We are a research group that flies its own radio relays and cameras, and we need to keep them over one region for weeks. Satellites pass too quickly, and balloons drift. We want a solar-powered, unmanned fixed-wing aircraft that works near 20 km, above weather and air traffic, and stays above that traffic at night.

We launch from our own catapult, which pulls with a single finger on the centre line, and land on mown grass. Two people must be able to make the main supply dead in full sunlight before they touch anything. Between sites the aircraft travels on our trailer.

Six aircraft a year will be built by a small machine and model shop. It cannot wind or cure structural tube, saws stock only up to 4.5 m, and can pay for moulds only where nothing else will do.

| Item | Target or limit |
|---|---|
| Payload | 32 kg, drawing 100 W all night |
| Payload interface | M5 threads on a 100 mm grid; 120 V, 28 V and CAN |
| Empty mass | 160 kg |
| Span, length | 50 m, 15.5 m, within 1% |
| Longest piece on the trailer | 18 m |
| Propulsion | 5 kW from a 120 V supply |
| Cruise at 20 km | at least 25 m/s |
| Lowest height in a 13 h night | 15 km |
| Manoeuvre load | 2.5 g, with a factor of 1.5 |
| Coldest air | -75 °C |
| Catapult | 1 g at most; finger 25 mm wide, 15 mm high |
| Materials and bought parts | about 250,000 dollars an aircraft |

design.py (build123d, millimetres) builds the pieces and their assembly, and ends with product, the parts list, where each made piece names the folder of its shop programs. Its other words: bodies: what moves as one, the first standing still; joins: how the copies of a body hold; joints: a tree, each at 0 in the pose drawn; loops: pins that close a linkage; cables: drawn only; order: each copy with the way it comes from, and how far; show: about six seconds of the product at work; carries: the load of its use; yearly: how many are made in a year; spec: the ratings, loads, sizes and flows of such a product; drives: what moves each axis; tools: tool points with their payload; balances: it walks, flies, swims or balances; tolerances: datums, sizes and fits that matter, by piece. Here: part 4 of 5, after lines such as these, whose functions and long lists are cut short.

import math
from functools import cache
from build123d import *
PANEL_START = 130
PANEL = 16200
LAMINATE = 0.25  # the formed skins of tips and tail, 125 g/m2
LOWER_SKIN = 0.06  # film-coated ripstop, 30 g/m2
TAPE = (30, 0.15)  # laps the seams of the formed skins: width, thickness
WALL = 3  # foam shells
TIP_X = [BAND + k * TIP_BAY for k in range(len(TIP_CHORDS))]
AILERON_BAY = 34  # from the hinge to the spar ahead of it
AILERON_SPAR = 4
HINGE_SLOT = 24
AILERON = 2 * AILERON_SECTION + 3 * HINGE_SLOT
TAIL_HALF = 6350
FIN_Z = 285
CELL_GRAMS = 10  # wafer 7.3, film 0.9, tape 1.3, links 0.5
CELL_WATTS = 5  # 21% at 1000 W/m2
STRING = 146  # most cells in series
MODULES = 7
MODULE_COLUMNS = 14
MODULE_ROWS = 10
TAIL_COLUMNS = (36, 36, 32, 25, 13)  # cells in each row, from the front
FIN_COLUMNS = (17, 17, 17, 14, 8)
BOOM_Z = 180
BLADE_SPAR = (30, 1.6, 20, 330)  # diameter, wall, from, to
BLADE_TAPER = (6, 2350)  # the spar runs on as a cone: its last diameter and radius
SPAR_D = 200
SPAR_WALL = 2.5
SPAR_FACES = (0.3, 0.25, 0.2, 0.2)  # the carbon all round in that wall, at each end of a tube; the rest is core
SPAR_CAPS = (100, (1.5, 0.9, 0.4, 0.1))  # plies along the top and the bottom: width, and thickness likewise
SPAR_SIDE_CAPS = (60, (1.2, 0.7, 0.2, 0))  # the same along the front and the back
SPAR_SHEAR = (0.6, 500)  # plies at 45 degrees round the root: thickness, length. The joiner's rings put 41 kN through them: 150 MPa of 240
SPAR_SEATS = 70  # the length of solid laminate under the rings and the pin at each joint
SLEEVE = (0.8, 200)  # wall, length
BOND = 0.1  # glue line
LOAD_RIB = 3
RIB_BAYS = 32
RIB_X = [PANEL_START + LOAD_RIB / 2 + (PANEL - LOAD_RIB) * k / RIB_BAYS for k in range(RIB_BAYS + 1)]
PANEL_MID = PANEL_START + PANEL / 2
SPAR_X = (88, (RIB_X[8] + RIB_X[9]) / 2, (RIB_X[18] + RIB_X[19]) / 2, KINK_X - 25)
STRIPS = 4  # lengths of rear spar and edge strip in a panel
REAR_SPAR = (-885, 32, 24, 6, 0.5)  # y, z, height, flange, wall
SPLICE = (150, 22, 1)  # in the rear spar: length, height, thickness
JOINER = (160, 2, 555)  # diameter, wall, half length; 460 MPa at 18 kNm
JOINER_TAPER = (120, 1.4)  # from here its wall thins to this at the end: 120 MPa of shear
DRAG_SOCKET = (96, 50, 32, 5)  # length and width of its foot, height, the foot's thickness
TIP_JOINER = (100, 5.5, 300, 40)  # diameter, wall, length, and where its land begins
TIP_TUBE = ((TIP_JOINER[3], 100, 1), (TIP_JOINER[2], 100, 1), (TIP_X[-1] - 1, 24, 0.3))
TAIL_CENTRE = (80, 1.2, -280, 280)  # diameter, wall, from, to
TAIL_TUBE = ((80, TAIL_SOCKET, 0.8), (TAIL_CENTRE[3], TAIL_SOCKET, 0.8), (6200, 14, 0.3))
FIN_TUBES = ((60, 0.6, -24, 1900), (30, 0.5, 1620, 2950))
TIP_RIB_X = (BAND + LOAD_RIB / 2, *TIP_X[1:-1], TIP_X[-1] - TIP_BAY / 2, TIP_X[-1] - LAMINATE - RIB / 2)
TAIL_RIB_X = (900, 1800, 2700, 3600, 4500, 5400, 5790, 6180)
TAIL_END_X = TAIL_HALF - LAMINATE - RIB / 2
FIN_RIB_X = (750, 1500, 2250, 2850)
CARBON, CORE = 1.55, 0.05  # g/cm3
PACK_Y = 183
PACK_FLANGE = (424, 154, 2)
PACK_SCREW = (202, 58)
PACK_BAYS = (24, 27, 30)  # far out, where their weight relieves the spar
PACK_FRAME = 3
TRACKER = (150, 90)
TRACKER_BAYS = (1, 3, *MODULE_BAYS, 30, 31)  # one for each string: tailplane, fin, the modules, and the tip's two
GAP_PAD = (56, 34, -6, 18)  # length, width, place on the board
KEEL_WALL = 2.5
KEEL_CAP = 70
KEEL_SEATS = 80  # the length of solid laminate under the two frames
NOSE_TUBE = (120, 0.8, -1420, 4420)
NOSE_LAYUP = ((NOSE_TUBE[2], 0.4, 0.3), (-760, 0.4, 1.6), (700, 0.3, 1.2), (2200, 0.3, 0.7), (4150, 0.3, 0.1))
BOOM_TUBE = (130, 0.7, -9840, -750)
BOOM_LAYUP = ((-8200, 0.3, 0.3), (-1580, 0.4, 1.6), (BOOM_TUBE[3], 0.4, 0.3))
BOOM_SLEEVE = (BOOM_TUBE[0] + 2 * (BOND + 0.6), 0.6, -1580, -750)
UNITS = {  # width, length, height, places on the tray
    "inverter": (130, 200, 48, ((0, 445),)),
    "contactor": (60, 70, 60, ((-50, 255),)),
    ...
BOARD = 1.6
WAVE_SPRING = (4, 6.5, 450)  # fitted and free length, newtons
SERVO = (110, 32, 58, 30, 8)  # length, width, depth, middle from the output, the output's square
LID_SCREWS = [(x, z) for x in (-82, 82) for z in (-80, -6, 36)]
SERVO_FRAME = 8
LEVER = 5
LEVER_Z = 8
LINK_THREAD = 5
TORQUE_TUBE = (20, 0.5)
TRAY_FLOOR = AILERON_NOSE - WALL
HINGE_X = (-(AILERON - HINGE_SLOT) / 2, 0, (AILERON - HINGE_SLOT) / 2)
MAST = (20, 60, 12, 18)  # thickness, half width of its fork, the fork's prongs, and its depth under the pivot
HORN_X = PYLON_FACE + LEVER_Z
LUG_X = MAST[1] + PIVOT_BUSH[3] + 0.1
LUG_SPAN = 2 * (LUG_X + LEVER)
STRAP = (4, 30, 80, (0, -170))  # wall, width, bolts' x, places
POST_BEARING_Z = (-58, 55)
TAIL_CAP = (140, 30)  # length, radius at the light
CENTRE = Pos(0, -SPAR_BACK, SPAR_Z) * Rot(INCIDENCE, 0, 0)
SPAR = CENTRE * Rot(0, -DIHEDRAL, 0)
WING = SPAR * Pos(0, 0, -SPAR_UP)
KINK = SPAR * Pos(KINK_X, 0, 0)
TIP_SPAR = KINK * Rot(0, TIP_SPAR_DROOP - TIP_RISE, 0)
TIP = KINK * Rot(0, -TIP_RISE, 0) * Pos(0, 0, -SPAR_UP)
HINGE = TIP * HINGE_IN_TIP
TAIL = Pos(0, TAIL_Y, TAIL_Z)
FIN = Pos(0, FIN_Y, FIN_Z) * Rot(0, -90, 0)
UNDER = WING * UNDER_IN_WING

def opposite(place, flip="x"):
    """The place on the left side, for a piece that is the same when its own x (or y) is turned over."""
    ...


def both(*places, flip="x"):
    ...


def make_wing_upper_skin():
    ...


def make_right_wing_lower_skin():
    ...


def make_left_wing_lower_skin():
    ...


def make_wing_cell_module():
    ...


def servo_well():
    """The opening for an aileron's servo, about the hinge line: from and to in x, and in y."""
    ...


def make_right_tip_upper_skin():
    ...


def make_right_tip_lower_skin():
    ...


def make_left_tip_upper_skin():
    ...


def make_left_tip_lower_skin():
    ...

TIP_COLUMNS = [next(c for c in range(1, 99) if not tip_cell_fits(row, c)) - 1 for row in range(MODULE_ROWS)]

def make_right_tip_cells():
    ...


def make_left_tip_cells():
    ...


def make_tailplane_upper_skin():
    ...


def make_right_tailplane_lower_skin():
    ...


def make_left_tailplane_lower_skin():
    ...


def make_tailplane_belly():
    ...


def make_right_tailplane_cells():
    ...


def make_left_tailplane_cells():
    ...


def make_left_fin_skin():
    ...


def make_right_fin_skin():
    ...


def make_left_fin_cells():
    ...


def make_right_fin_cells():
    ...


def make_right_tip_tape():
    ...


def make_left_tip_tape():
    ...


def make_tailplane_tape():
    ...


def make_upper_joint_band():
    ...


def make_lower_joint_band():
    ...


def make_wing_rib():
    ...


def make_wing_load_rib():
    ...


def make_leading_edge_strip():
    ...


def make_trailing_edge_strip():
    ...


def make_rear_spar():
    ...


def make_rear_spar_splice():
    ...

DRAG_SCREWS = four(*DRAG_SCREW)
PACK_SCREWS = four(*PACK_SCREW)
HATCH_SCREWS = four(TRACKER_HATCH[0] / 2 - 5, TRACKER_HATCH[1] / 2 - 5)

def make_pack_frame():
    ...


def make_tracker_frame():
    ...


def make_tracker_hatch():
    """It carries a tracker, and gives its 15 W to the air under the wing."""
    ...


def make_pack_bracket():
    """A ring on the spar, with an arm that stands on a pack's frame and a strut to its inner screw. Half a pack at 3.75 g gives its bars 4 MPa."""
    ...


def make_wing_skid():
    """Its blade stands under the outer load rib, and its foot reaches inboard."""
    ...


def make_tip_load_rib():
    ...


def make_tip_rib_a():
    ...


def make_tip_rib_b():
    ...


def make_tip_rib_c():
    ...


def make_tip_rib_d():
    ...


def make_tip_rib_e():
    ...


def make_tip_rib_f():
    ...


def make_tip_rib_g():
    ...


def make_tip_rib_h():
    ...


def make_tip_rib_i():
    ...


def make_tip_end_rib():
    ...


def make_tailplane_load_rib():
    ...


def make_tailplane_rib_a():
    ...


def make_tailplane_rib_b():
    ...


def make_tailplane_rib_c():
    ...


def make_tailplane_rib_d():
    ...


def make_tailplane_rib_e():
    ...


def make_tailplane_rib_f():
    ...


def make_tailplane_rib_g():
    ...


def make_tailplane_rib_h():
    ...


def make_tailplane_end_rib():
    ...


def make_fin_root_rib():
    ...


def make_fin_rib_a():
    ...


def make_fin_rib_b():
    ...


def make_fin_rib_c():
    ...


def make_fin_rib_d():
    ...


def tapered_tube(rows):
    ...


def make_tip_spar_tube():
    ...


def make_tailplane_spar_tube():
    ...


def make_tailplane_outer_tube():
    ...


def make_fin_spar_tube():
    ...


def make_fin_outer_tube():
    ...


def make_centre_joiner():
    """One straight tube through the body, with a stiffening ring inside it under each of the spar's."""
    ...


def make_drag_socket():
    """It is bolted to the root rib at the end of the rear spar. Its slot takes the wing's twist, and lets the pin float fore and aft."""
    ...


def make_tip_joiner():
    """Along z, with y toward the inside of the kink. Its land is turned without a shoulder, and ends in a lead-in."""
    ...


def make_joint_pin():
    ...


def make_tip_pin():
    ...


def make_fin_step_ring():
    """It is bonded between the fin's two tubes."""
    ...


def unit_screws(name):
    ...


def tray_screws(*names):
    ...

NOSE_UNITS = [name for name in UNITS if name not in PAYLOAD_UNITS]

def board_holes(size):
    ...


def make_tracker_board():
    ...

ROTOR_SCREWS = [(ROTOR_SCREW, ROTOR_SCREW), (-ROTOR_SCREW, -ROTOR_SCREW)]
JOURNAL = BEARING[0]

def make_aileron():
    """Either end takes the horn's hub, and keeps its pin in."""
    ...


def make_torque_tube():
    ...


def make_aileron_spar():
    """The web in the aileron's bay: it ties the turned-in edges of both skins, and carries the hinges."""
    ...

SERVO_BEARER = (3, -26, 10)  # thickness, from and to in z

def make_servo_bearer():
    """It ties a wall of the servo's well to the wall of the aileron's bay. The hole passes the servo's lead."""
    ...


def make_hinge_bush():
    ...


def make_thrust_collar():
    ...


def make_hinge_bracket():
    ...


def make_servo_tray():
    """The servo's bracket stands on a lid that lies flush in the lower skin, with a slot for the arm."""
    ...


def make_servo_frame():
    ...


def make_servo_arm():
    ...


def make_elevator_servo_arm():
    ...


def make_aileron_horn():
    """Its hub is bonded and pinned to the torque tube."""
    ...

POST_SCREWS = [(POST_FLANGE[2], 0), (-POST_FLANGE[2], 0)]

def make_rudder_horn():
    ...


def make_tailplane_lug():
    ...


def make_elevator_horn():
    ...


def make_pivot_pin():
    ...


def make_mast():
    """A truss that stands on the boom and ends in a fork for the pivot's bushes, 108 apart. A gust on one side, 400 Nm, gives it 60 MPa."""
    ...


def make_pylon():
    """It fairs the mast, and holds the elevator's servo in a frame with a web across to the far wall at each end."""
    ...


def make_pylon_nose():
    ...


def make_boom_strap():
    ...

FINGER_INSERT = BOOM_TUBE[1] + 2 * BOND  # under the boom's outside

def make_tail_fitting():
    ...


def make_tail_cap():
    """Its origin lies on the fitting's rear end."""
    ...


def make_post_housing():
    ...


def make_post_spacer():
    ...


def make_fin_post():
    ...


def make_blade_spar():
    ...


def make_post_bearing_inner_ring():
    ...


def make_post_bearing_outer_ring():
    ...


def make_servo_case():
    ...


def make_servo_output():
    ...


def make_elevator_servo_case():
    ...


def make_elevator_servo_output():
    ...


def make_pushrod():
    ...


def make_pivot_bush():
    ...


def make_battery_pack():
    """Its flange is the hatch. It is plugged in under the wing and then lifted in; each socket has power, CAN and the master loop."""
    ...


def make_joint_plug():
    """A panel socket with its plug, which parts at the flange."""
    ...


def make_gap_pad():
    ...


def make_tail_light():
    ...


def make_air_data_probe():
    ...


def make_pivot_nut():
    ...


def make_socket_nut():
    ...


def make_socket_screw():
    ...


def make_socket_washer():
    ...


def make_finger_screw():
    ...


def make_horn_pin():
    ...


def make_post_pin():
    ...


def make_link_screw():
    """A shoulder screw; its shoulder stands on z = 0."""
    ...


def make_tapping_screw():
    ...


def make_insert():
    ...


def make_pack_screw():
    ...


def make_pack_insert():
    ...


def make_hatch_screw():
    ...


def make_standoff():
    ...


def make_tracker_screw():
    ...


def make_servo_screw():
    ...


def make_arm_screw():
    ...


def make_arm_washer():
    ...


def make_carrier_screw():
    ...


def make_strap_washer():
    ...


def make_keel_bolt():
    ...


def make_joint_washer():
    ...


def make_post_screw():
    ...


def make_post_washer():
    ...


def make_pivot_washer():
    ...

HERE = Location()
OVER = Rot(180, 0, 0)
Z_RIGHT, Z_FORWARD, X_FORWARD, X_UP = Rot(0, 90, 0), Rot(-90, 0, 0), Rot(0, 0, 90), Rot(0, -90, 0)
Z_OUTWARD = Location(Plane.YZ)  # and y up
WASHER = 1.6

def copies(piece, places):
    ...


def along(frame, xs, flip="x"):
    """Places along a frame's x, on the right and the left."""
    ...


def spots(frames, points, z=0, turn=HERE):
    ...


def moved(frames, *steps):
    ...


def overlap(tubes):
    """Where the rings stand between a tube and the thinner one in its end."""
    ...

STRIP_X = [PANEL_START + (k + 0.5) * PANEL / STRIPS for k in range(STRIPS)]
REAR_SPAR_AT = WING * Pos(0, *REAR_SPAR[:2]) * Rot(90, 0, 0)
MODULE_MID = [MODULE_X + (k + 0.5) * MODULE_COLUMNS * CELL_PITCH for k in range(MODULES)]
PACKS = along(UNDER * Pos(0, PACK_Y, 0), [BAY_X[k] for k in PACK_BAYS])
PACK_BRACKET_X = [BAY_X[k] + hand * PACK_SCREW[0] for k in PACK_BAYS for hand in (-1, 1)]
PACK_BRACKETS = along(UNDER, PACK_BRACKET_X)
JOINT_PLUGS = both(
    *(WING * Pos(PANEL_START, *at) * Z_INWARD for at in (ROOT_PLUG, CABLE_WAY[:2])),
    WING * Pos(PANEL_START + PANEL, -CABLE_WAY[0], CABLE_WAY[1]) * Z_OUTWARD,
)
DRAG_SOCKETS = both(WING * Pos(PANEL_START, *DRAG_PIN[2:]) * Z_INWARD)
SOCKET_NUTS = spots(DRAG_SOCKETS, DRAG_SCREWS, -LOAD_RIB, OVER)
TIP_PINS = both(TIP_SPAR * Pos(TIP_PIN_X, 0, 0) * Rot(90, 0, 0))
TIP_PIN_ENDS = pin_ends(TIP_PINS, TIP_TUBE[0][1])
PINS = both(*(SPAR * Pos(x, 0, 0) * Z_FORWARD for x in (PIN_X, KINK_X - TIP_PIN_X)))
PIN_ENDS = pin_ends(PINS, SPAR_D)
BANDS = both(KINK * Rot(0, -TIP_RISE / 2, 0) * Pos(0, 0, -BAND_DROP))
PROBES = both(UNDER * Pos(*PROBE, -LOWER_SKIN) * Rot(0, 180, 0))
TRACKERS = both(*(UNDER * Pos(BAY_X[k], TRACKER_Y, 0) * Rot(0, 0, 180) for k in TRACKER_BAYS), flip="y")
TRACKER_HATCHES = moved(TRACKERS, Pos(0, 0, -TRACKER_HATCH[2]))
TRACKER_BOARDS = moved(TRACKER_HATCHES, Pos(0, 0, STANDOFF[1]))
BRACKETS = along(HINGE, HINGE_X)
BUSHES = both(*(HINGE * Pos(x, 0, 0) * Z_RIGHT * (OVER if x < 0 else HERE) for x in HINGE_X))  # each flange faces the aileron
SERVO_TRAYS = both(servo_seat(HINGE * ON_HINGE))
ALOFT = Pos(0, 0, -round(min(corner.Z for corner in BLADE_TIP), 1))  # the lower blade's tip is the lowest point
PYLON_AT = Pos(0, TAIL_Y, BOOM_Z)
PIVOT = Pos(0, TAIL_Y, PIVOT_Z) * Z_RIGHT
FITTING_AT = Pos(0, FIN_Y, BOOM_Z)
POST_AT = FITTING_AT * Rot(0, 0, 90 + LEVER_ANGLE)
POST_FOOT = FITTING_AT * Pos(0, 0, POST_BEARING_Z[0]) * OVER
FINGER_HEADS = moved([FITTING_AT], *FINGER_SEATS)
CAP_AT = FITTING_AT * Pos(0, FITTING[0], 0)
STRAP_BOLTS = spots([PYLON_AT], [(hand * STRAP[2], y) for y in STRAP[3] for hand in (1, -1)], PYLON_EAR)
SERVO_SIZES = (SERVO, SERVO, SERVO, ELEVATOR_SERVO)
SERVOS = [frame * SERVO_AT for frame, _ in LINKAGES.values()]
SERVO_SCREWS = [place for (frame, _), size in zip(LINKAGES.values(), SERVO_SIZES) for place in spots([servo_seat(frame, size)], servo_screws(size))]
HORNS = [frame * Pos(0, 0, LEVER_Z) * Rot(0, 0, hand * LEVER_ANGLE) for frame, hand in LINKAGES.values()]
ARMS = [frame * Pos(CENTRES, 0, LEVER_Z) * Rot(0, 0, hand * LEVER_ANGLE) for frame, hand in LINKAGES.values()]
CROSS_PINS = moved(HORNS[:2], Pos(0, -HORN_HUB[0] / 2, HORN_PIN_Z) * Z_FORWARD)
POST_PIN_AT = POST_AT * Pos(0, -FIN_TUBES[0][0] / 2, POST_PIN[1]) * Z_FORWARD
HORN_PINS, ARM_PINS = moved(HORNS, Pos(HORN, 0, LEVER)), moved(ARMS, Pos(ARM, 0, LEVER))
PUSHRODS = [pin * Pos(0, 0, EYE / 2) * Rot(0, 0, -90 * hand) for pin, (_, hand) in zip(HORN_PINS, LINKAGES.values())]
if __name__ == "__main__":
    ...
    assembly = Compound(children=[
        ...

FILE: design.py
        *copies(make_wing_rib(), along(WING, RIB_X[1:-1])),  # Wing rib
        *copies(make_wing_load_rib(), along(WING, RIB_X[::RIB_BAYS])),  # Wing load rib
        *copies(make_rear_spar(), along(REAR_SPAR_AT, STRIP_X)),  # Rear spar
        *copies(make_rear_spar_splice(), along(REAR_SPAR_AT * Pos(0, 0, REAR_SPAR[4] + SPLICE[2] / 2), [x + PANEL / STRIPS / 2 for x in STRIP_X[:-1]])),  # Rear spar splice
        *copies(make_drag_socket(), DRAG_SOCKETS),  # Drag socket
        *copies(make_socket_screw(), spots(DRAG_SOCKETS, DRAG_SCREWS, DRAG_SOCKET[3])),  # Socket screw
        *copies(make_socket_washer(), SOCKET_NUTS),  # Socket washer
        *copies(make_socket_nut(), moved(SOCKET_NUTS, Pos(0, 0, 0.8))),  # Socket nut
        *copies(make_joint_plug(), JOINT_PLUGS),  # Joint plug
        *copies(make_leading_edge_strip(), along(WING, STRIP_X)),  # Leading edge strip
        *copies(make_trailing_edge_strip(), along(WING, STRIP_X)),  # Trailing edge strip
        *copies(make_wing_upper_skin(), along(WING, [PANEL_MID])),  # Wing upper skin
        *copies(make_right_wing_lower_skin(), [WING * Pos(PANEL_MID, 0, 0)]),  # Right wing lower skin
        *copies(make_left_wing_lower_skin(), [opposite(WING * Pos(PANEL_MID, 0, 0))]),  # Left wing lower skin
        *copies(make_wing_cell_module(), along(WING, MODULE_MID)),  # Wing cell module
        *copies(make_air_data_probe(), PROBES),  # Air data probe
        *copies(make_wing_skid(), both(UNDER * Pos(PANEL_START + PANEL, 0, -LOWER_SKIN), flip="y")),  # Wing skid
        *copies(make_battery_pack(), PACKS),  # Battery pack
        *copies(make_pack_frame(), PACKS),  # Pack frame
        *copies(make_pack_bracket(), PACK_BRACKETS),  # Pack bracket
        *copies(make_pack_insert(), spots(PACK_BRACKETS, [(0, PACK_Y + hand * PACK_SCREW[1]) for hand in (1, -1)], PACK_FRAME, OVER)),  # Pack insert
        *copies(make_pack_screw(), spots(PACKS, PACK_SCREWS, -PACK_FLANGE[2], OVER)),  # Pack screw
        *copies(make_tracker_frame(), TRACKERS),  # Tracker frame
        *copies(make_tracker_hatch(), TRACKER_HATCHES),  # Tracker hatch
        *copies(make_standoff(), spots(TRACKER_HATCHES, board_holes(TRACKER))),  # Tracker standoff
        *copies(make_gap_pad(), spots(TRACKER_HATCHES, [GAP_PAD[2:]])),  # Gap pad
        *copies(make_tracker_board(), TRACKER_BOARDS),  # Tracker board
        *copies(make_tracker_screw(), spots(TRACKER_BOARDS, board_holes(TRACKER), BOARD)),  # Tracker screw
        *copies(make_hatch_screw(), spots(TRACKER_HATCHES, HATCH_SCREWS, 0, OVER)),  # Hatch screw
        *copies(make_joint_pin(), moved(PINS, Z_RIGHT)),  # Joint pin
        *copies(make_joint_washer(), PIN_ENDS),  # Joint washer
        *copies(make_keel_bolt(), moved(PIN_ENDS, Pos(0, 0, WASHER))),  # Joint screw
        *copies(make_upper_joint_band(), BANDS),  # Upper joint band
        *copies(make_lower_joint_band(), BANDS),  # Lower joint band
        *copies(make_tip_joiner(), both(TIP_SPAR * Z_OUTWARD, KINK * Rot(0, 0, 180) * Z_OUTWARD)),  # Tip joiner
        *copies(make_tip_pin(), moved(TIP_PINS, Z_RIGHT)),  # Tip pin
        *copies(make_joint_washer(), TIP_PIN_ENDS),  # Tip washer
        *copies(make_keel_bolt(), moved(TIP_PIN_ENDS, Pos(0, 0, WASHER))),  # Tip screw
        *copies(make_tip_spar_tube(), both(TIP_SPAR, flip="y")),  # Tip spar tube
        *copies(make_tip_load_rib(), along(TIP, [TIP_RIB_X[0]])),  # Tip load rib
        *copies(make_tip_rib_a(), along(TIP, [TIP_RIB_X[1]])),  # Tip rib A
        *copies(make_tip_rib_b(), along(TIP, [TIP_RIB_X[2]])),  # Tip rib B
        *copies(make_tip_rib_c(), along(TIP, [TIP_RIB_X[3]])),  # Tip rib C
        *copies(make_tip_rib_d(), along(TIP, [TIP_RIB_X[4]])),  # Tip rib D
        *copies(make_tip_rib_e(), along(TIP, [TIP_RIB_X[5]])),  # Tip rib E
        *copies(make_tip_rib_f(), along(TIP, [TIP_RIB_X[6]])),  # Tip rib F
        *copies(make_tip_rib_g(), along(TIP, [TIP_RIB_X[7]])),  # Tip rib G
        *copies(make_tip_rib_h(), along(TIP, [TIP_RIB_X[8]])),  # Tip rib H
        *copies(make_tip_rib_i(), along(TIP, [TIP_RIB_X[9]])),  # Tip rib I
        *copies(make_tip_end_rib(), along(TIP, [TIP_RIB_X[10]])),  # Tip end rib
        *copies(make_right_tip_upper_skin(), [TIP]),  # Right tip upper skin
        *copies(make_right_tip_lower_skin(), [TIP]),  # Right tip lower skin
        *copies(make_right_tip_cells(), [TIP]),  # Right tip cells
        *copies(make_right_tip_tape(), [TIP]),  # Right tip tape
        *copies(make_left_tip_upper_skin(), [opposite(TIP)]),  # Left tip upper skin
        *copies(make_left_tip_lower_skin(), [opposite(TIP)]),  # Left tip lower skin
        *copies(make_left_tip_cells(), [opposite(TIP)]),  # Left tip cells
        *copies(make_left_tip_tape(), [opposite(TIP)]),  # Left tip tape
        *copies(make_aileron_spar(), both(HINGE * Pos(0, AILERON_BAY + AILERON_SPAR / 2, 0), flip="y")),  # Aileron spar
        *copies(make_servo_bearer(), along(HINGE, [x + hand * (LAMINATE + SERVO_BEARER[0] / 2) for x, hand in zip(servo_well(), (-1, 1))])),  # Servo bearer
        *copies(make_hinge_bracket(), BRACKETS),  # Hinge bracket
        *copies(make_hinge_bush(), BUSHES),  # Hinge bush
        *copies(make_thrust_collar(), BUSHES[1::3]),  # Thrust collar
        *copies(make_torque_tube(), moved(HORNS[:2], X_UP * Pos(LEVER - HINGE_SLOT / 2, 0, 0))),  # Torque tube
        *copies(make_aileron(), along(HINGE, [x / 2 for x in HINGE_X[::2]])),  # Aileron
        *copies(make_aileron_horn(), HORNS[:2]),  # Aileron horn
        *copies(make_horn_pin(), CROSS_PINS),  # Horn pin

        *copies(make_servo_frame(), moved(SERVO_TRAYS, Pos(0, TRAY_FLOOR - SERVO_FRAME / 2, 0))),  # Servo frame
        *copies(make_servo_tray(), SERVO_TRAYS),  # Servo tray
        *copies(make_tapping_screw(), moved(SERVO_TRAYS, *(Pos(x, TRAY_FLOOR + WALL, z) * Z_FORWARD for x, z in LID_SCREWS))),  # Servo tray screw
        *copies(make_mast(), [PYLON_AT]),  # Mast
        *copies(make_pylon(), [PYLON_AT]),  # Pylon
        *copies(make_pylon_nose(), [PYLON_AT]),  # Pylon nose
        *copies(make_boom_strap(), [PYLON_AT * Pos(0, y, 0) * OVER for y in STRAP[3]]),  # Boom strap
        *copies(make_strap_washer(), STRAP_BOLTS),  # Strap washer
        *copies(make_carrier_screw(), moved(STRAP_BOLTS, Pos(0, 0, 1))),  # Strap bolt
        *copies(make_pivot_bush(), both(PIVOT * Pos(0, 0, MAST[1]))),  # Pivot bush
        *copies(make_pivot_pin(), [PIVOT * Pos(0, 0, LUG_SPAN / 2)]),  # Pivot pin
        *copies(make_pivot_washer(), [PIVOT * OVER * Pos(0, 0, LUG_SPAN / 2)]),  # Pivot washer
        *copies(make_pivot_nut(), [PIVOT * OVER * Pos(0, 0, LUG_SPAN / 2 + WASHER)]),  # Pivot nut
        *copies(make_elevator_horn(), [PIVOT * Pos(0, 0, HORN_X)]),  # Elevator horn
        *copies(make_tailplane_lug(), [PIVOT * Pos(0, 0, x) for x in (LUG_X, -LUG_X - LEVER)]),  # Tailplane lug
        *copies(make_tailplane_spar_tube(), [TAIL]),  # Tailplane spar tube
        *copies(make_tailplane_outer_tube(), both(TAIL, flip="y")),  # Tailplane outer tube
        *copies(make_tailplane_load_rib(), along(TAIL, [(LUG_SPAN + LOAD_RIB) / 2])),  # Tailplane load rib
        *copies(make_tailplane_rib_a(), along(TAIL, [TAIL_RIB_X[0]])),  # Tailplane rib A
        *copies(make_tailplane_rib_b(), along(TAIL, [TAIL_RIB_X[1]])),  # Tailplane rib B
        *copies(make_tailplane_rib_c(), along(TAIL, [TAIL_RIB_X[2]])),  # Tailplane rib C
        *copies(make_tailplane_rib_d(), along(TAIL, [TAIL_RIB_X[3]])),  # Tailplane rib D
        *copies(make_tailplane_rib_e(), along(TAIL, [TAIL_RIB_X[4]])),  # Tailplane rib E
        *copies(make_tailplane_rib_f(), along(TAIL, [TAIL_RIB_X[5]])),  # Tailplane rib F
        *copies(make_tailplane_rib_g(), along(TAIL, [TAIL_RIB_X[6]])),  # Tailplane rib G
        *copies(make_tailplane_rib_h(), along(TAIL, [TAIL_RIB_X[7]])),  # Tailplane rib H
        *copies(make_tailplane_end_rib(), along(TAIL, [TAIL_END_X])),  # Tailplane end rib
        *copies(make_tailplane_upper_skin(), [TAIL]),  # Tailplane upper skin
        *copies(make_right_tailplane_lower_skin(), [TAIL]),  # Right tailplane lower skin
        *copies(make_left_tailplane_lower_skin(), [TAIL]),  # Left tailplane lower skin
        *copies(make_tailplane_belly(), [TAIL]),  # Tailplane belly
        *copies(make_tailplane_tape(), [TAIL]),  # Tailplane tape
        *copies(make_right_tailplane_cells(), [TAIL]),  # Right tailplane cells
        *copies(make_left_tailplane_cells(), [TAIL]),  # Left tailplane cells
        *copies(make_tail_fitting(), [FITTING_AT]),  # Tail fitting
        *copies(make_pack_insert(), moved(FINGER_HEADS, Pos(0, 0, -FINGER_INSERT))),  # Finger insert
        *copies(make_finger_screw(), FINGER_HEADS),  # Finger screw
        *copies(make_tail_cap(), [CAP_AT]),  # Tail cap
        *copies(make_tail_light(), [CAP_AT * Rot(90, 0, 0) * Pos(0, 0, TAIL_CAP[0])]),  # Tail light
        *copies(make_post_housing(), [FITTING_AT]),  # Post housing
        *copies(make_post_bearing_outer_ring(), [FITTING_AT * Pos(0, 0, z) for z in POST_BEARING_Z]),  # Post bearing outer ring
        *copies(make_post_bearing_inner_ring(), [FITTING_AT * Pos(0, 0, z) for z in POST_BEARING_Z]),  # Post bearing inner ring
        *copies(make_post_spacer(), [FITTING_AT * X_UP]),  # Post spacer
        *copies(make_fin_post(), [POST_AT]),  # Fin post
        *copies(make_post_washer(), [POST_FOOT]),  # Post washer
        *copies(make_post_screw(), [POST_FOOT * Pos(0, 0, 3)]),  # Post screw
        *copies(make_rudder_horn(), HORNS[2:3]),  # Rudder horn
        *copies(make_servo_screw(), spots(HORNS[2:3], POST_SCREWS, 0, OVER)),  # Horn screw
        *copies(make_fin_spar_tube(), [POST_AT * Pos(0, 0, FIN_Z - BOOM_Z) * X_UP]),  # Fin spar tube
        *copies(make_post_pin(), [POST_PIN_AT]),  # Post pin
        *copies(make_fin_outer_tube(), [FIN]),  # Fin outer tube
        *copies(make_fin_step_ring(), [FIN * Pos(x, 0, 0) for x in overlap(FIN_TUBES)]),  # Fin step ring
        *copies(make_fin_root_rib(), [FIN * Pos(LOAD_RIB / 2, 0, 0)]),  # Fin root rib
        *copies(make_fin_rib_a(), [FIN * Pos(FIN_RIB_X[0], 0, 0)]),  # Fin rib A
        *copies(make_fin_rib_b(), [FIN * Pos(FIN_RIB_X[1], 0, 0)]),  # Fin rib B
        *copies(make_fin_rib_c(), [FIN * Pos(FIN_RIB_X[2], 0, 0)]),  # Fin rib C
        *copies(make_fin_rib_d(), [FIN * Pos(FIN_RIB_X[3], 0, 0)]),  # Fin rib D
        *copies(make_left_fin_skin(), [FIN]),  # Left fin skin
        *copies(make_left_fin_cells(), [FIN]),  # Left fin cells
        *copies(make_right_fin_skin(), [opposite(FIN)]),  # Right fin skin
        *copies(make_right_fin_cells(), [opposite(FIN)]),  # Right fin cells
        *copies(make_servo_case(), SERVOS[:3]),  # Servo case
        *copies(make_servo_output(), moved(ARMS[:3], Pos(0, 0, -LEVER_Z))),  # Servo output
        *copies(make_servo_arm(), ARMS[:3]),  # Servo arm
        *copies(make_elevator_servo_case(), SERVOS[3:]),  # Elevator servo case
        *copies(make_elevator_servo_output(), moved(ARMS[3:], Pos(0, 0, -LEVER_Z))),  # Elevator servo output
        *copies(make_elevator_servo_arm(), ARMS[3:]),  # Elevator servo arm
        *copies(make_insert(), SERVO_SCREWS),  # Servo insert
        *copies(make_servo_screw(), moved(SERVO_SCREWS, Pos(0, 0, 4))),  # Servo screw
        *copies(make_arm_washer(), moved(ARMS, Pos(0, 0, LEVER))),  # Arm washer
        *copies(make_arm_screw(), moved(ARMS, Pos(0, 0, LEVER + 1))),  # Arm screw
        *copies(make_pushrod(), PUSHRODS),  # Pushrod
        *copies(make_link_screw(), ARM_PINS),  # Arm link screw
        *copies(make_link_screw(), HORN_PINS),  # Horn link screw
    ])


# ---------------------------------------------------------------- pieces

TIP_RIBS = [*(f"Tip rib {letter}" for letter in "ABCDEFGHI"), "Tip end rib"]
TAIL_RIBS = [f"Tailplane rib {letter}" for letter in "ABCDEFGH"]
FIN_RIBS = [f"Fin rib {letter}" for letter in "ABCD"]
FORMER_NAMES = [f"Former {letter}" for letter in "ABCDEFGH"]
SIDES = ("Right", "Left")

# Aluminium that touches carbon is clear-anodised after its last cut or weld, before it is glued

MADE = {
    ("fabric", "white plastic"): [
        "Wing upper skin", "Tailplane upper skin", *(f"{side} {shell} skin" for side in SIDES for shell in ("wing lower", "tip upper", "tip lower", "tailplane lower", "fin")),
    ],
    ("foam", "white plastic"): ["Upper joint band", "Lower joint band", "Tailplane belly", "Centre fairing", "Nose hatch", "Cowl", "Aileron", "Aileron spar", "Blade", "Skid block", *(f"{side} body shell" for side in SIDES)],
    ("foam", "#e6dfc4 plastic"): ["Wing rib", "Leading edge strip", "Trailing edge strip", *TIP_RIBS, *TAIL_RIBS, "Tailplane end rib", *FIN_RIBS, *FORMER_NAMES],
    ("plywood", "plywood"): ["Wing load rib", "Tip load rib", "Tailplane load rib", "Fin root rib", "Tracker frame", "Pack frame", "Servo frame", "Servo bearer", "Skid bearer"],
    ("phenolic laminate", "#2b2b2b plastic"): ["Rear spar", "Rear spar splice", "Joiner ring", "Socket ring"],
    ("PC", "white plastic"): ["Skid", "Avionics lid"],
    ("PC", "clear"): ["Window pane"],
    ("PA12", "white plastic"): [
        "Spinner", "Pylon", "Pylon nose", "Tail fitting", "Tail cap", "Hinge bracket", "Servo tray", "Tray saddle", "Cover lug", "Avionics box", "Pack bracket", "Drag socket", "Wing skid", "Nose skid",
    ],
    ("acetal (POM)", "black plastic"): ["Hinge bush"],
    ("aluminium 6061-T6", "aluminium"): [
        "Tip joiner", "Box side", "Keel frame", "Mast", "Fin step ring", "Motor bulkhead", "Bearing retainer", "Resolver cup", "Rotor spider",
        "Boom strap", "Post housing", "Post spacer", "Thrust collar",
    ],
    ("aluminium 6061-T6", "nickel"): ["Motor housing"],
    ("aluminium 7075-T6", "aluminium"): ["Hub base", "Hub cap", "Blade root", "Fin post", "Drag pin", "Servo arm", "Elevator servo arm", "Aileron horn", "Elevator horn", "Rudder horn", "Tailplane lug"],
    ("aluminium 5052-H32", "aluminium"): ["Avionics tray", "Payload tray", "Tracker hatch"],
    ("titanium grade 2", "titanium"): ["Joint pin", "Tip pin", "Launch hook"],
    ("stainless steel 303", "stainless steel"): ["Pivot pin", "Slide bush"],
    ("stainless steel 420", "stainless steel"): ["Motor shaft", "Bearing carrier", "Inner spacer", "Nut spacer"],
    ("FR4", "green"): ["Tracker board", "Flight board"],
}

STANDARD = {
    "ISO4762 M4x10": ["Arm screw"], "ISO4762 M4x12": ["Servo screw", "Horn screw"], "ISO4762 M4x16": ["Socket screw"], "ISO4762 M5x14": ["Mount screw"], "ISO4762 M5x20": ["Carrier screw", "Strap bolt"], "ISO4762 M5x25": ["Cup screw"],
    "ISO4762 M6x14": ["Keel bolt", "Joint screw", "Tip screw", "Drag pin screw"], "ISO4762 M6x16": ["Spinner screw"], "ISO4762 M6x25": ["Wing bolt", "Slide bolt"], "ISO4762 M6x50": ["Clamp screw"],
    "ISO4762 M8x16": ["Post screw"], "ISO4762 M8x90": ["Hub bolt"],
    "ISO7380 M3x5": ["Tracker screw"], "ISO7380 M4x6": ["Spigot screw"], "ISO7380 M4x8": ["Tray screw", "Unit screw", "Bus block screw"], "ISO7380 M4x12": ["Cover screw"], "ISO7380 M5x10": ["Finger screw"], "ISO7380 M5x16": ["Pack screw"],
    "ISO10642 M5x12": ["Rotor screw"],
    "TAPPING 2.9x6.5": ["Hatch screw"], "TAPPING 2.9x9.5": ["Box screw", "Lid screw", "Flight board screw", "Servo tray screw"],
    "INSERT M4x8": ["Cover insert", "Saddle insert", "Servo insert"], "INSERT M5x10": ["Pack insert", "Finger insert"], "STANDOFF M3x4": ["Tracker standoff"], "CLINCH M5": ["Payload nut"],
    "ISO2338 4x24": ["Horn pin"], "ISO2338 6x50": ["Pitch pin"], "ISO2338 6x60": ["Post pin"], "ISO2338 8x24": ["Box dowel"],
    "ISO10511 M4": ["Socket nut"], "ISO7040 M8": ["Pivot nut"],
    "ISO7089 M4": ["Socket washer"], "ISO7089 M5": ["Strap washer"], "ISO7089 M6": ["Spinner washer"], "ISO7089 M8": ["Pivot washer"],
}


def bought(name, grams, finish="stainless steel", material="stainless steel 304", **more):
    return {"bought": name, "grams": round(grams, 1), "finish": finish, "material": material, **more}


def thread(d, start, end, male=False):
    return {"male": male, "d": d, "pitch": {4: 0.7, 5: 0.8, 35: 1.5}[d], "from": list(start), "to": list(end)}


def carbon(name, cubic_mm, finish="#26282b plastic"):
    """The maker winds and cures its tubes, which this shop can't: they are bought to its sizes, with their holes"""
    return bought(name, cubic_mm * CARBON / 1000, finish, "carbon fibre")


def wall_volume(d, wall, start, end):
    return math.pi * (d - wall) * wall * (end - start)


def carbon_tube(d, wall, start, end):
    return carbon(f"carbon fibre tube {d:g} x {wall:g}, {end - start:.0f} long", wall_volume(d, wall, start, end))


def keel_tube(size, layup, **more):
    (d, wall, start, end), cored = size, layup[-1][0] - layup[0][0]
    areas = [(y, math.pi * (d - KEEL_WALL) * faces + 2 * KEEL_CAP * caps) for y, faces, caps in layup]
    fibre = sum((a + b) / 2 * (last - first) for (first, a), (last, b) in zip(areas, areas[1:]))
    core = wall_volume(d, KEEL_WALL, 0, cored) - fibre
    seats = core * KEEL_SEATS / cored
    fibre += seats + wall_volume(d, wall, cored, end - start)
    return carbon(f"high-modulus carbon and honeycomb tube {d} x {KEEL_WALL}, {end - start} long, with two caps, solid seats and a solid end of {wall}", fibre + (core - seats) * CORE / CARBON, **more)


def carbon_taper(rows):
    (start, d, wall), (end, last, thin) = rows[0], rows[-1]
    return carbon(f"high-modulus carbon fibre tube {d:g} x {wall:g} tapered to {last:g} x {thin:g}, {end - start:.0f} long", tapered_tube(rows).volume)


def sandwich_tube(k):
    start, end = SPAR_X[k : k + 2]
    solid = wall_volume(SPAR_D, SPAR_WALL, 0, SPAR_SEATS * (k != 1))
    wall = wall_volume(SPAR_D, SPAR_WALL, start, end) - solid
    caps = sum(width * sum(plies[k : k + 2]) for width, plies in (SPAR_CAPS, SPAR_SIDE_CAPS)) * (end - start)
    shear = wall_volume(SPAR_D, SPAR_SHEAR[0], SPAR_SEATS, SPAR_SHEAR[1]) * (k == 0)
    fibre = solid + wall * sum(SPAR_FACES[k : k + 2]) / 2 / SPAR_WALL + caps + shear
    extras = ("four caps, shear plies and solid seats", "four caps", "four caps and solid seats")[k]
    return carbon(f"high-modulus carbon and honeycomb tube {SPAR_D} x {SPAR_WALL}, {end - start:.0f} long, with {extras}", fibre + (solid + wall - fibre) * CORE / CARBON)


def tape(length):
    return bought(f"adhesive aramid seam tape {TAPE[0]} x {TAPE[1]}, {length / 1000:.0f} m", 0.5 * math.prod(TAPE) * length / 1000, "white plastic", "fabric")


def cells(count):
    strings = math.ceil(count / STRING)
    return bought(f"laminated array of {count} solar cells 156 mm, {count * 0.55 / strings:.0f} V {count * CELL_WATTS:.0f} W, with bypass and blocking diodes", count * CELL_GRAMS, "#2434a8 plastic", "silicon")


def cased(unit_name, name, grams):
    return bought(name, grams, "dark grey paint", "aluminium 6061-T6", threads=[thread(4, (*p, 0), (*p, 10)) for p in unit_screws(unit_name)])


def servo_unit(name, torque, grams):
    title = f"two-channel servo actuator 28 V {torque:g} Nm, heated, with CAN"
    output = bought(title, 0.04 * grams, threads=[thread(4, (0, 0, LEVER_Z + LEVER - 0.2), (0, 0, 1))])
    return {f"{name} case": bought(title, 0.96 * grams, "black paint", "aluminium 6061-T6"), f"{name} output": output}


SERVO_RATING, ELEVATOR_RATING = (8.5, 12, 140), (24, 48, 100)  # Nm rated and peak, degrees a second
BEARING_NAME = "sealed angular contact ball bearing 71907, 35 x 55 x 10"
POST_BEARING_NAME = "sealed ball bearing 6905, 25 x 42 x 9"
LINK_SCREW = bought("shoulder screw 6 x 8, M5 x 5, class 12.9", 5, "blackened steel", "alloy steel 42CrMo4", threads=[thread(LINK_THREAD, (0, 0, 0), (0, 0, -LEVER), True)])
BOUGHT = {
    "Nose tube": keel_tube(NOSE_TUBE, NOSE_LAYUP),
    "Boom": keel_tube(BOOM_TUBE, BOOM_LAYUP, finish="white paint"),
    "Boom sleeve": carbon_tube(*BOOM_SLEEVE),
    "Centre joiner": carbon(f"carbon fibre tube {JOINER[0]} x {JOINER[1]} to {JOINER_TAPER[1]}, {2 * JOINER[2]} long, with four inner rings", make_centre_joiner().volume),
    **{f"{name} spar tube": sandwich_tube(k) for k, name in enumerate(("Root", "Middle", "Outer"))},
    "Spar sleeve": carbon_tube(SPAR_D + 2 * (BOND + SLEEVE[0]), SLEEVE[0], 0, SLEEVE[1]),
    "Tip spar tube": carbon_taper(TIP_TUBE),
    "Tailplane spar tube": carbon(f"high-modulus carbon fibre tube {TAIL_CENTRE[0]} x {TAIL_CENTRE[1]}, {2 * TAIL_CENTRE[3]} long, with a key", make_tailplane_spar_tube().volume),
    "Tailplane outer tube": carbon_taper(TAIL_TUBE),
    **{f"Fin {kind} tube": carbon_tube(*size) for kind, size in zip(("spar", "outer"), FIN_TUBES)},
    **{f"{side} tip tape": tape(2 * (TIP_X[-1] - TIP_X[0]) - AILERON) for side in SIDES},
    "Tailplane tape": tape(4 * TAIL_HALF),
    "Torque tube": carbon_tube(*TORQUE_TUBE, 4, AILERON),
    "Blade spar": carbon(f"carbon fibre tube {BLADE_SPAR[0]} x {BLADE_SPAR[1]}, tapered to {BLADE_TAPER[0]}, {BLADE_TAPER[1] - BLADE_SPAR[2]} long", make_blade_spar().volume),
    "Wing cell module": cells(MODULE_ROWS * MODULE_COLUMNS),
    **{f"{side} {name} cells": cells(sum(columns)) for side in SIDES for name, columns in (("tip", TIP_COLUMNS), ("tailplane", TAIL_COLUMNS), ("fin", FIN_COLUMNS))},
    "Battery pack": bought(
        "insulated lithium-ion battery pack 120 V 2.95 kWh with protection board, charger, fuse, master switch, thermistor, CAN and 15 W thermostat heater", 8500, "#d8dadc plastic", "PC",
    ),
    "Joint plug": bought("keyed touch-proof hybrid panel socket and plug 150 V 80 A with 28 V and CAN contacts", 70, "dark grey plastic", "PA6"),
    "Gap pad": bought("insulating thermal gap pad 56 x 34 x 3, 3 W/mK, self-adhesive", 13, "#7f9fb8 rubber", "silicone"),
    "Inverter fan": bought("axial fan 80 mm 28 V 6 W", 80, "black plastic", "PBT-GF30"),
    "Avionics heater": bought("self-adhesive foil heater 28 V 15 W with thermostat and thermal fuse", 12, "#c98a2b plastic", "PET"),
    "Pivot bush": bought("flanged plain bush 12 x 14 x 12, steel-backed PTFE", 5, "steel", "steel DC01"),
    "Stator": bought("frameless brushless motor 120 V 5 kW 80 Nm: stator with thermistors", 4800, "copper", "steel DC01"),
    "Magnet ring": bought("frameless brushless motor 120 V 5 kW 80 Nm: magnet rotor", 1400, "nickel", "steel DC01"),
    "Resolver stator": bought("frameless resolver size 21: stator", 110, "copper", "steel DC01"),
    "Resolver rotor": bought("frameless resolver size 21: rotor", 70, "steel", "steel DC01"),
    "Motor bearing inner ring": bought(BEARING_NAME, 27, "steel", "bearing steel 100Cr6"),
    "Motor bearing outer ring": bought(BEARING_NAME, 48, "steel", "bearing steel 100Cr6"),
    "Wave spring": bought("nested wave spring for a 55 bore, {2} N at {0} mm, free length {1} mm".format(*WAVE_SPRING), 7, material="stainless spring steel 301"),
    "Lock nut": bought("KMK 7 lock nut M35 x 1.5 with locking screw", 65, "steel", "steel C45", threads=[thread(JOURNAL, (0, 0, -8), (0, 0, 1))]),
    "Post bearing inner ring": bought(POST_BEARING_NAME, 17, "steel", "bearing steel 100Cr6"),
    "Post bearing outer ring": bought(POST_BEARING_NAME, 25, "steel", "bearing steel 100Cr6"),
    **servo_unit("Servo", SERVO_RATING[0], 550),
    **servo_unit("Elevator servo", ELEVATOR_RATING[0], 1100),
    "Pushrod": bought("carbon pushrod 7 x 200 with two rod ends", 28, "#26282b plastic", "carbon fibre"),
    "Arm link screw": LINK_SCREW,
    "Horn link screw": LINK_SCREW,
    "Arm washer": bought("penny washer 4.3 x 20 x 1", 2.4),
    **{f"{name} washer": bought("ISO 7093 washer M6", 2.8) for name in ("Joint", "Tip", "Drag pin")},
    "Tube grommet": bought("rubber grommet 24 x 18, groove 2.5", 2.3, "black rubber", "silicone"),
    "Post washer": bought("end washer 8.4 x 28 x 3", 13),
    "Inverter": cased("inverter", "motor inverter 150 V 80 A with heat sink, precharge, contactor output, resolver input and CAN", 1400),
    "Contactor": cased("contactor", "sealed contactor 150 V 100 A, coil 28 V", 200),
    "Converter": cased("converter", "DC converter 120 V to 28 V 800 W with fused outputs and parallel diode", 300),
    "Radio": cased("radio", "command radio 28 V 10 W with antenna", 150),
    "Transponder": cased("transponder", "mode S transponder 28 V 8 W with antenna", 150),
    "Receiver": cased("receiver", "satellite navigation receiver 28 V 1 W with antenna", 70),
    "Bus block": cased("bus block", "distribution block for the 120 V bus, 100 A, and the 28 V rail, with keyed sockets, current sensors and a 250 V DC fuse in every way in and out", 450),
    "Payload socket": cased("payload socket", "keyed payload socket, 120 V 5 A, 28 V 3 A and CAN", 60),
    "Data hub": cased("data hub", "CAN hub 28 V 2 W with ten isolated, terminated ports", 70),
    "Master plug": bought("two-pole master switch plug and panel socket 28 V 5 A", 45, "dark grey plastic", "PA6"),
    "Arming plug": bought("arming switch plug and panel socket 28 V 5 A", 45, "dark grey plastic", "PA6"),
    "Charging socket": bought("charging socket 150 V 40 A with cap", 55, "dark grey plastic", "PA6"),
    "Beacon": bought("red LED beacon 28 V 10 W", 90, "#6e1c24 plastic", "PC"),
    "Tail light": bought("white LED tail light 28 V 3 W", 50, "white plastic", "PC"),
    "Air data probe": bought("heated air data probe 28 V 20 W with CAN", 110, "aluminium", "aluminium 6061-T6"),
}
PIECES = {
    **{name: {"folder": name.lower().replace(" ", "_"), "material": material, "finish": finish} for (material, finish), names in MADE.items() for name in names},
    **{name: {"bought": size} for size, names in STANDARD.items() for name in names},
    **BOUGHT,
}


# ---------------------------------------------------------------- joins and order of assembly
# Every screw in metal has thread locker, which the joins leave out

RIGHT, LEFT, FORE, AFT, UP, DOWN = (1, 0, 0), (-1, 0, 0), (0, 1, 0), (0, -1, 0), (0, 0, 1), (0, 0, -1)
JOINS, ORDER = [], []


def nth(name, k=0):
    return f"{name}-{k + 1}"


def batch(name, count, k=0):
    """The copies in the k-th batch of so many."""
    return [nth(name, k * count + i) for i in range(count)]


def rounded(vector, digits=3):
    return [round(v, digits) + 0 for v in vector]


def point(frame, *at):
    return rounded((ALOFT * frame * Pos(*at)).position if at else (ALOFT * frame).position)


def way(frame, direction=UP):
    return rounded((frame * Pos(direction)).position - frame.position, 6)


def listed(names):
    return [name if "-" in name or name[0] == "@" else nth(name) for name in ([names] if isinstance(names, str) else names)]


def put(names, direction=None, travel=30, frame=HERE, **joins):
    """A step of the order. joins: for each kind of join, the copies to which these are joined in this step."""
    JOINS.extend([a, b, kind] for kind, others in joins.items() for a in listed(names) for b in listed(others))
    return {"put": listed(names), **({"from": way(frame, direction), "travel": travel} if direction else {})}


def join(kind, names, others):
    JOINS.extend([a, b, kind] for a in listed(names) for b in listed(others))


def group(name, *steps):
    ORDER.append({"group": name, "steps": list(steps)})
    return "@" + name


def taped(name, skins):
    return {**put(name, glue=skins), "in_place": "wound"}


def inserts(name, count, k, frame, host):
    return put(batch(name, count, k), UP, 12, frame, press=host)


def tracker(k):
    """A tracker on its hatch, which is plugged in and screwed up into its frame."""
    hatch, frame = nth("Tracker hatch", k), TRACKERS[k]
    built = group(
        f"tracker {k + 1}",
        put(hatch),
        put(batch("Tracker standoff", 4, k), DOWN, 6, frame, press=hatch),
        put(nth("Gap pad", k), UP, 5, frame, glue=hatch),
        put(nth("Tracker board", k), UP, 5, frame),
        put(batch("Tracker screw", 4, k), UP, 8, frame),
    )
    return [put(built, DOWN, 30, frame), put(batch("Hatch screw", 4, k), DOWN, 10, frame)]


def pinned(kind, k, pins, ends, length):
    steps = [put(nth(f"{kind} pin", k), UP, length, pins[k])]
    return steps + [put(nth(f"{kind} {name}", end), UP, 14, ends[end]) for end in (2 * k, 2 * k + 1) for name in ("washer", "screw")]


def servo_pieces(k, *parts):
    return [nth(f"Servo {part}", k) if SERVO_SIZES[k] == SERVO else nth(f"Elevator servo {part}") for part in parts]


def servo(k, host):
    frame = SERVOS[k]
    return [
        inserts("Servo insert", 4, k, frame, host),
        put(servo_pieces(k, "case", "output"), UP, 70, frame),
        put(batch("Servo screw", 4, k), UP, 15, frame),
        {"put": servo_pieces(k, "arm"), "path": [way(frame, (0, 0, 8)), way(ARMS[k], (60, 0, 0))]},
        put(nth("Arm washer", k), UP, 5, frame),
        put(nth("Arm screw", k), UP, 12, frame),
    ]


def pushrod(k):
    return [put(nth("Pushrod", k), UP, 4, SERVOS[k]), put([nth("Arm link screw", k), nth("Horn link screw", k)], UP, 15, SERVOS[k])]


def stepped_spar(frame, spar, outer, rings):
    """The thinner tube with its two rings, bonded into the end of a spar."""
    join("glue", rings, spar)
    return put(group(f"{outer.lower().replace('-', ' ')} with rings", put(outer), put(rings, LEFT, 400, frame, glue=outer)), RIGHT, 400, frame)


def inner_panel(s):
    frame, under = both(SPAR, flip="y")[s], both(UNDER, flip="y")[s]
    tubes, sleeves = [nth(f"{name} spar tube", s) for name in ("Root", "Middle", "Outer")], batch("Spar sleeve", 2, s)
    ribs, ends = batch("Wing rib", RIB_BAYS - 1, s), batch("Wing load rib", 2, s)
    every_rib, skins = [ends[0], *ribs, ends[1]], [f"{SIDES[s]} wing lower skin", nth("Wing upper skin", s)]
    brackets, spars = batch("Pack bracket", len(PACK_BRACKET_X), s), batch("Rear spar", STRIPS, s)
    pack_frames, tracker_frames = batch("Pack frame", len(PACK_BAYS), s), batch("Tracker frame", len(TRACKER_BAYS), s)
    threaded = list(zip(every_rib + brackets, RIB_X + PACK_BRACKET_X))
    steps = [put(tubes[0]), put(batch("Joiner ring", 2, s), LEFT, JOINER[2], frame, glue=tubes[0])]
    for k, tube_name in enumerate(tubes):
        if k:
            steps += [put(sleeves[k - 1], RIGHT, SLEEVE[1], frame, glue=tubes[k - 1]), put(tube_name, RIGHT, SLEEVE[1], frame, glue=sleeves[k - 1])]
        steps.append(put([name for name, x in threaded if SPAR_X[k] < x < SPAR_X[k + 1]], RIGHT, round(SPAR_X[k + 1] - SPAR_X[k]), frame, glue=tube_name))
    steps.append(put(batch("Socket ring", 2, s), RIGHT, 400, frame, glue=tubes[2]))
    for k in (1, 2, 0, 3):
        crossed = [rib for rib, x in zip(every_rib, RIB_X) if abs(x - STRIP_X[k]) < PANEL / STRIPS / 2 + 0.5]
        steps.append(put(spars[k], LEFT if k < 2 else RIGHT, PANEL / (2 if k in (1, 2) else STRIPS) + 10, frame, glue=crossed))
        for name, side in (("Leading edge strip", FORE), ("Trailing edge strip", AFT)):
            steps.append(put(nth(name, s * STRIPS + k), side, 30, CENTRE, glue=crossed[1:-1]))
    for k, splice in enumerate(batch("Rear spar splice", STRIPS - 1, s)):
        join("glue", splice, spars[k : k + 2])
        steps.append({"put": [splice], "path": [way(frame, (SPLICE[0], 0, 0)), way(CENTRE, (0, -30, 0))]})
    steps += [put(batch("Pack insert", 2, s * len(brackets) + k), DOWN, 12, under, press=bracket) for k, bracket in enumerate(brackets)]
    steps += [put(name, DOWN, 20, under, glue=every_rib[bay : bay + 2] + brackets[2 * k : 2 * k + 2]) for k, (name, bay) in enumerate(zip(pack_frames, PACK_BAYS))]
    steps += [put(name, DOWN, 20, under, glue=every_rib[bay : bay + 2]) for name, bay in zip(tracker_frames, TRACKER_BAYS)]
    plugs = batch("Joint plug", 3, s)
    steps += [put([nth("Drag socket", s), *plugs[:2]], LEFT, 30, frame, glue=ends[0]), put(plugs[2], RIGHT, 30, frame, glue=ends[1])]
    steps += [put(batch(f"Socket {name}", len(DRAG_SCREWS), s), side, 20, frame) for name, side in (("screw", LEFT), ("washer", RIGHT), ("nut", RIGHT))]
    # The harness is laid through the ribs and ends in the joint plugs before the skins go on; a module's lead drops to the hatch under it.
    strips = batch("Leading edge strip", STRIPS, s) + batch("Trailing edge strip", STRIPS, s)
    steps += [
        put(skins[0], DOWN, 200, frame, glue=every_rib + strips + pack_frames + tracker_frames),
        put(skins[1], UP, 200, frame, glue=every_rib + strips),
        put(batch("Wing cell module", MODULES, s), UP, 100, frame, glue=skins[1]),
        put([nth("Air data probe", s), nth("Wing skid", s)], DOWN, 20, under, glue=skins[0]),
        *(step for k in range(len(TRACKER_BAYS)) for step in tracker(s * len(TRACKER_BAYS) + k)),
        put(batch("Battery pack", len(PACK_BAYS), s), DOWN, 160, under),
        put(batch("Pack screw", 4 * len(PACK_BAYS), s), DOWN, 20, under),
    ]
    return group(f"{SIDES[s].lower()} inner panel", *steps)

def raised_tip(s):
    frame, hinge = both(TIP_SPAR, flip="y")[s], both(HINGE, flip="y")[s]
    spar, horn, torque_tube, aileron_spar, servo_tray = (nth(name, s) for name in ("Tip spar tube", "Aileron horn", "Torque tube", "Aileron spar", "Servo tray"))
    ribs, joiners = [nth(name, s) for name in ("Tip load rib", *TIP_RIBS)], batch("Tip joiner", 2, s)
    lower, upper, array = (f"{SIDES[s]} tip {name}" for name in ("lower skin", "upper skin", "cells"))
    sections, brackets, bearers = batch("Aileron", 2, s), batch("Hinge bracket", 3, s), batch("Servo bearer", 2, s)
    bushed = [group(f"bushed bracket {3 * s + k + 1}", put(bracket), put(nth("Hinge bush", 3 * s + k), DOWN, 20, BUSHES[3 * s + k], press=bracket)) for k, bracket in enumerate(brackets)]
    aileron = group(
        f"{SIDES[s].lower()} aileron",
        put(torque_tube),
        put(bushed[1], RIGHT, AILERON / 2 + 20, hinge),
        put(horn, RIGHT, AILERON / 2 + 20, hinge, glue=torque_tube),
        put(nth("Horn pin", s), UP, 30, CROSS_PINS[s], press=horn),
        *(put(name, side, AILERON / 2 + 20, hinge, glue=torque_tube) for name, side in ((nth("Thrust collar", s), LEFT), (sections[0], LEFT), (sections[1], RIGHT))),
        put(bushed[0], LEFT, 30, hinge),
        put(bushed[2], RIGHT, 30, hinge),
    )
    join("glue", brackets, aileron_spar)
    join("glue", joiners[0], spar)
    join("glue", horn, sections[1])
    return group(
        f"{SIDES[s].lower()} tip",
        put(spar),
        put(ribs, RIGHT, TIP_TUBE[-1][0], frame, glue=spar),
        put(group(f"{SIDES[s].lower()} tip joiner", put(joiners[0]), put(joiners[1], LEFT, 30, frame, weld=joiners[0])), LEFT, TIP_JOINER[2], frame),
        *pinned("Tip", s, TIP_PINS, TIP_PIN_ENDS, TIP_TUBE[0][1]),
        put(lower, DOWN, 200, both(TIP)[s], glue=ribs),
        put(bearers, UP, 80, both(TIP)[s], glue=lower),
        put(nth("Servo frame", s), DOWN, 30, both(TIP)[s], glue=lower),
        put(upper, UP, 200, both(TIP)[s], glue=[*ribs, lower]),
        taped(f"{SIDES[s]} tip tape", [lower, upper]),
        put(aileron_spar, AFT, 60, both(HINGE)[s], glue=[lower, upper]),
        put(aileron, AFT, 60, both(HINGE)[s]),
        put(array, UP, 100, frame, glue=upper),
        put(group(f"{SIDES[s].lower()} aileron servo", put(servo_tray), *servo(s, servo_tray)), FORE, 60, SERVO_TRAYS[s]),
        put(batch("Servo tray screw", len(LID_SCREWS), s), FORE, 12, SERVO_TRAYS[s]),
        *pushrod(s),
    )


def tailplane():
    spar, ends, lower = "Tailplane spar tube", batch("Tailplane end rib", 2), [f"{side} tailplane lower skin" for side in SIDES]
    halves = [[nth(name, s) for name in ("Tailplane load rib", *TAIL_RIBS)] for s in (0, 1)]
    steps = [put(spar), put("Elevator horn", RIGHT, TAIL_CENTRE[3], glue=spar)]
    for s, (frame, half) in enumerate(zip(both(TAIL, flip="y"), halves)):
        outer = nth("Tailplane outer tube", s)
        steps += [
            put(nth("Tailplane lug", s), RIGHT, TAIL_CENTRE[3], frame, glue=[spar, half[0]]),
            put(half[0], RIGHT, TAIL_CENTRE[3], frame, glue=spar),
            put(outer, RIGHT, TAIL_CENTRE[3], frame, glue=spar),
            put(half[1:], RIGHT, TAIL_TUBE[-1][0], frame, glue=outer),
            put(lower[s], DOWN, 150, glue=half),
            put(ends[s], UP, glue=lower[s]),
        ]
    return group(
        "tailplane",
        *steps,
        put("Tailplane belly", DOWN, 150, glue=[half[0] for half in halves]),
        put("Tailplane upper skin", UP, 100, glue=[*halves[0], *halves[1], *ends, *lower]),
        taped("Tailplane tape", ["Tailplane upper skin", *lower]),
        put([f"{side} tailplane cells" for side in SIDES], UP, 60, glue="Tailplane upper skin"),
    )


def fin():
    spar, outer, ribs = "Fin spar tube", "Fin outer tube", ["Fin root rib", *FIN_RIBS]
    return group(
        "fin",
        put("Fin post"),
        put("Rudder horn", DOWN, 140),
        put(batch("Horn screw", 2), DOWN, 15),
        put(spar, UP, 130, glue="Fin post"),
        put(ribs[:3], UP, FIN_TUBES[0][3] + 10, glue=spar),
        put("Post pin", UP, 70, POST_PIN_AT, press="Fin post"),
        stepped_spar(FIN, spar, outer, batch("Fin step ring", 2)),
        put(ribs[3:], UP, 720, glue=outer),
        put("Left fin skin", LEFT, 100, glue=ribs),
        put("Right fin skin", RIGHT, 100, glue=[*ribs, "Left fin skin"]),
        *(put(f"{side} fin cells", direction, 60, glue=f"{side} fin skin") for side, direction in zip(SIDES, (RIGHT, LEFT))),
    )


def bearing(name, k):
    return [nth(f"{name} bearing {ring_name} ring", k) for ring_name in ("outer", "inner")]


def motor():
    spindle = group("spindle", put("Bearing carrier"), put("Wave spring", FORE), put(bearing("Motor", 1), FORE), put("Inner spacer", AFT, 80), put(bearing("Motor", 0), AFT, 20))
    # The shaft runs in the front bearing before the magnets reach the stator, and guides them in.
    rotor = group("rotor", put("Rotor spider"), put("Magnet ring", AFT, 60, glue="Rotor spider"), put("Motor shaft", AFT, 90), put(batch("Rotor screw", len(ROTOR_SCREWS)), FORE, 20))
    return group(
        "motor",
        put("Motor housing"),
        put("Stator", FORE, 80, glue="Motor housing"),
        put(spindle, FORE, 130),
        put("Bearing retainer", AFT, 40),
        put(batch("Carrier screw", 3), AFT, 35),
        put(rotor, FORE, 130),
        put("Nut spacer", AFT, 40),
        put("Lock nut", AFT, 35),
        put("Resolver rotor", AFT, 25, glue="Motor shaft"),
        put("Resolver cup", AFT, 40),
        put(batch("Cup screw", 3), AFT, 35),
        put("Resolver stator", AFT, 25, glue="Resolver cup"),
    )


def avionics():
    return group(
        "avionics",
        put("Avionics tray"),
        put(["Avionics box", *(nth(name.capitalize(), k) for name in NOSE_UNITS for k in range(len(UNITS[name][3])))], UP),
        put(batch("Unit screw", len(tray_screws(*NOSE_UNITS))) + batch("Box screw", 4), DOWN, 12),
        put(batch("Flight board", 2), UP, 50),
        put(batch("Flight board screw", 8), UP, 50),
        put(group("heated lid", put("Avionics lid"), put("Avionics heater", DOWN, 5, glue="Avionics lid")), UP),
        put(batch("Lid screw", 4), UP, 12),
    )
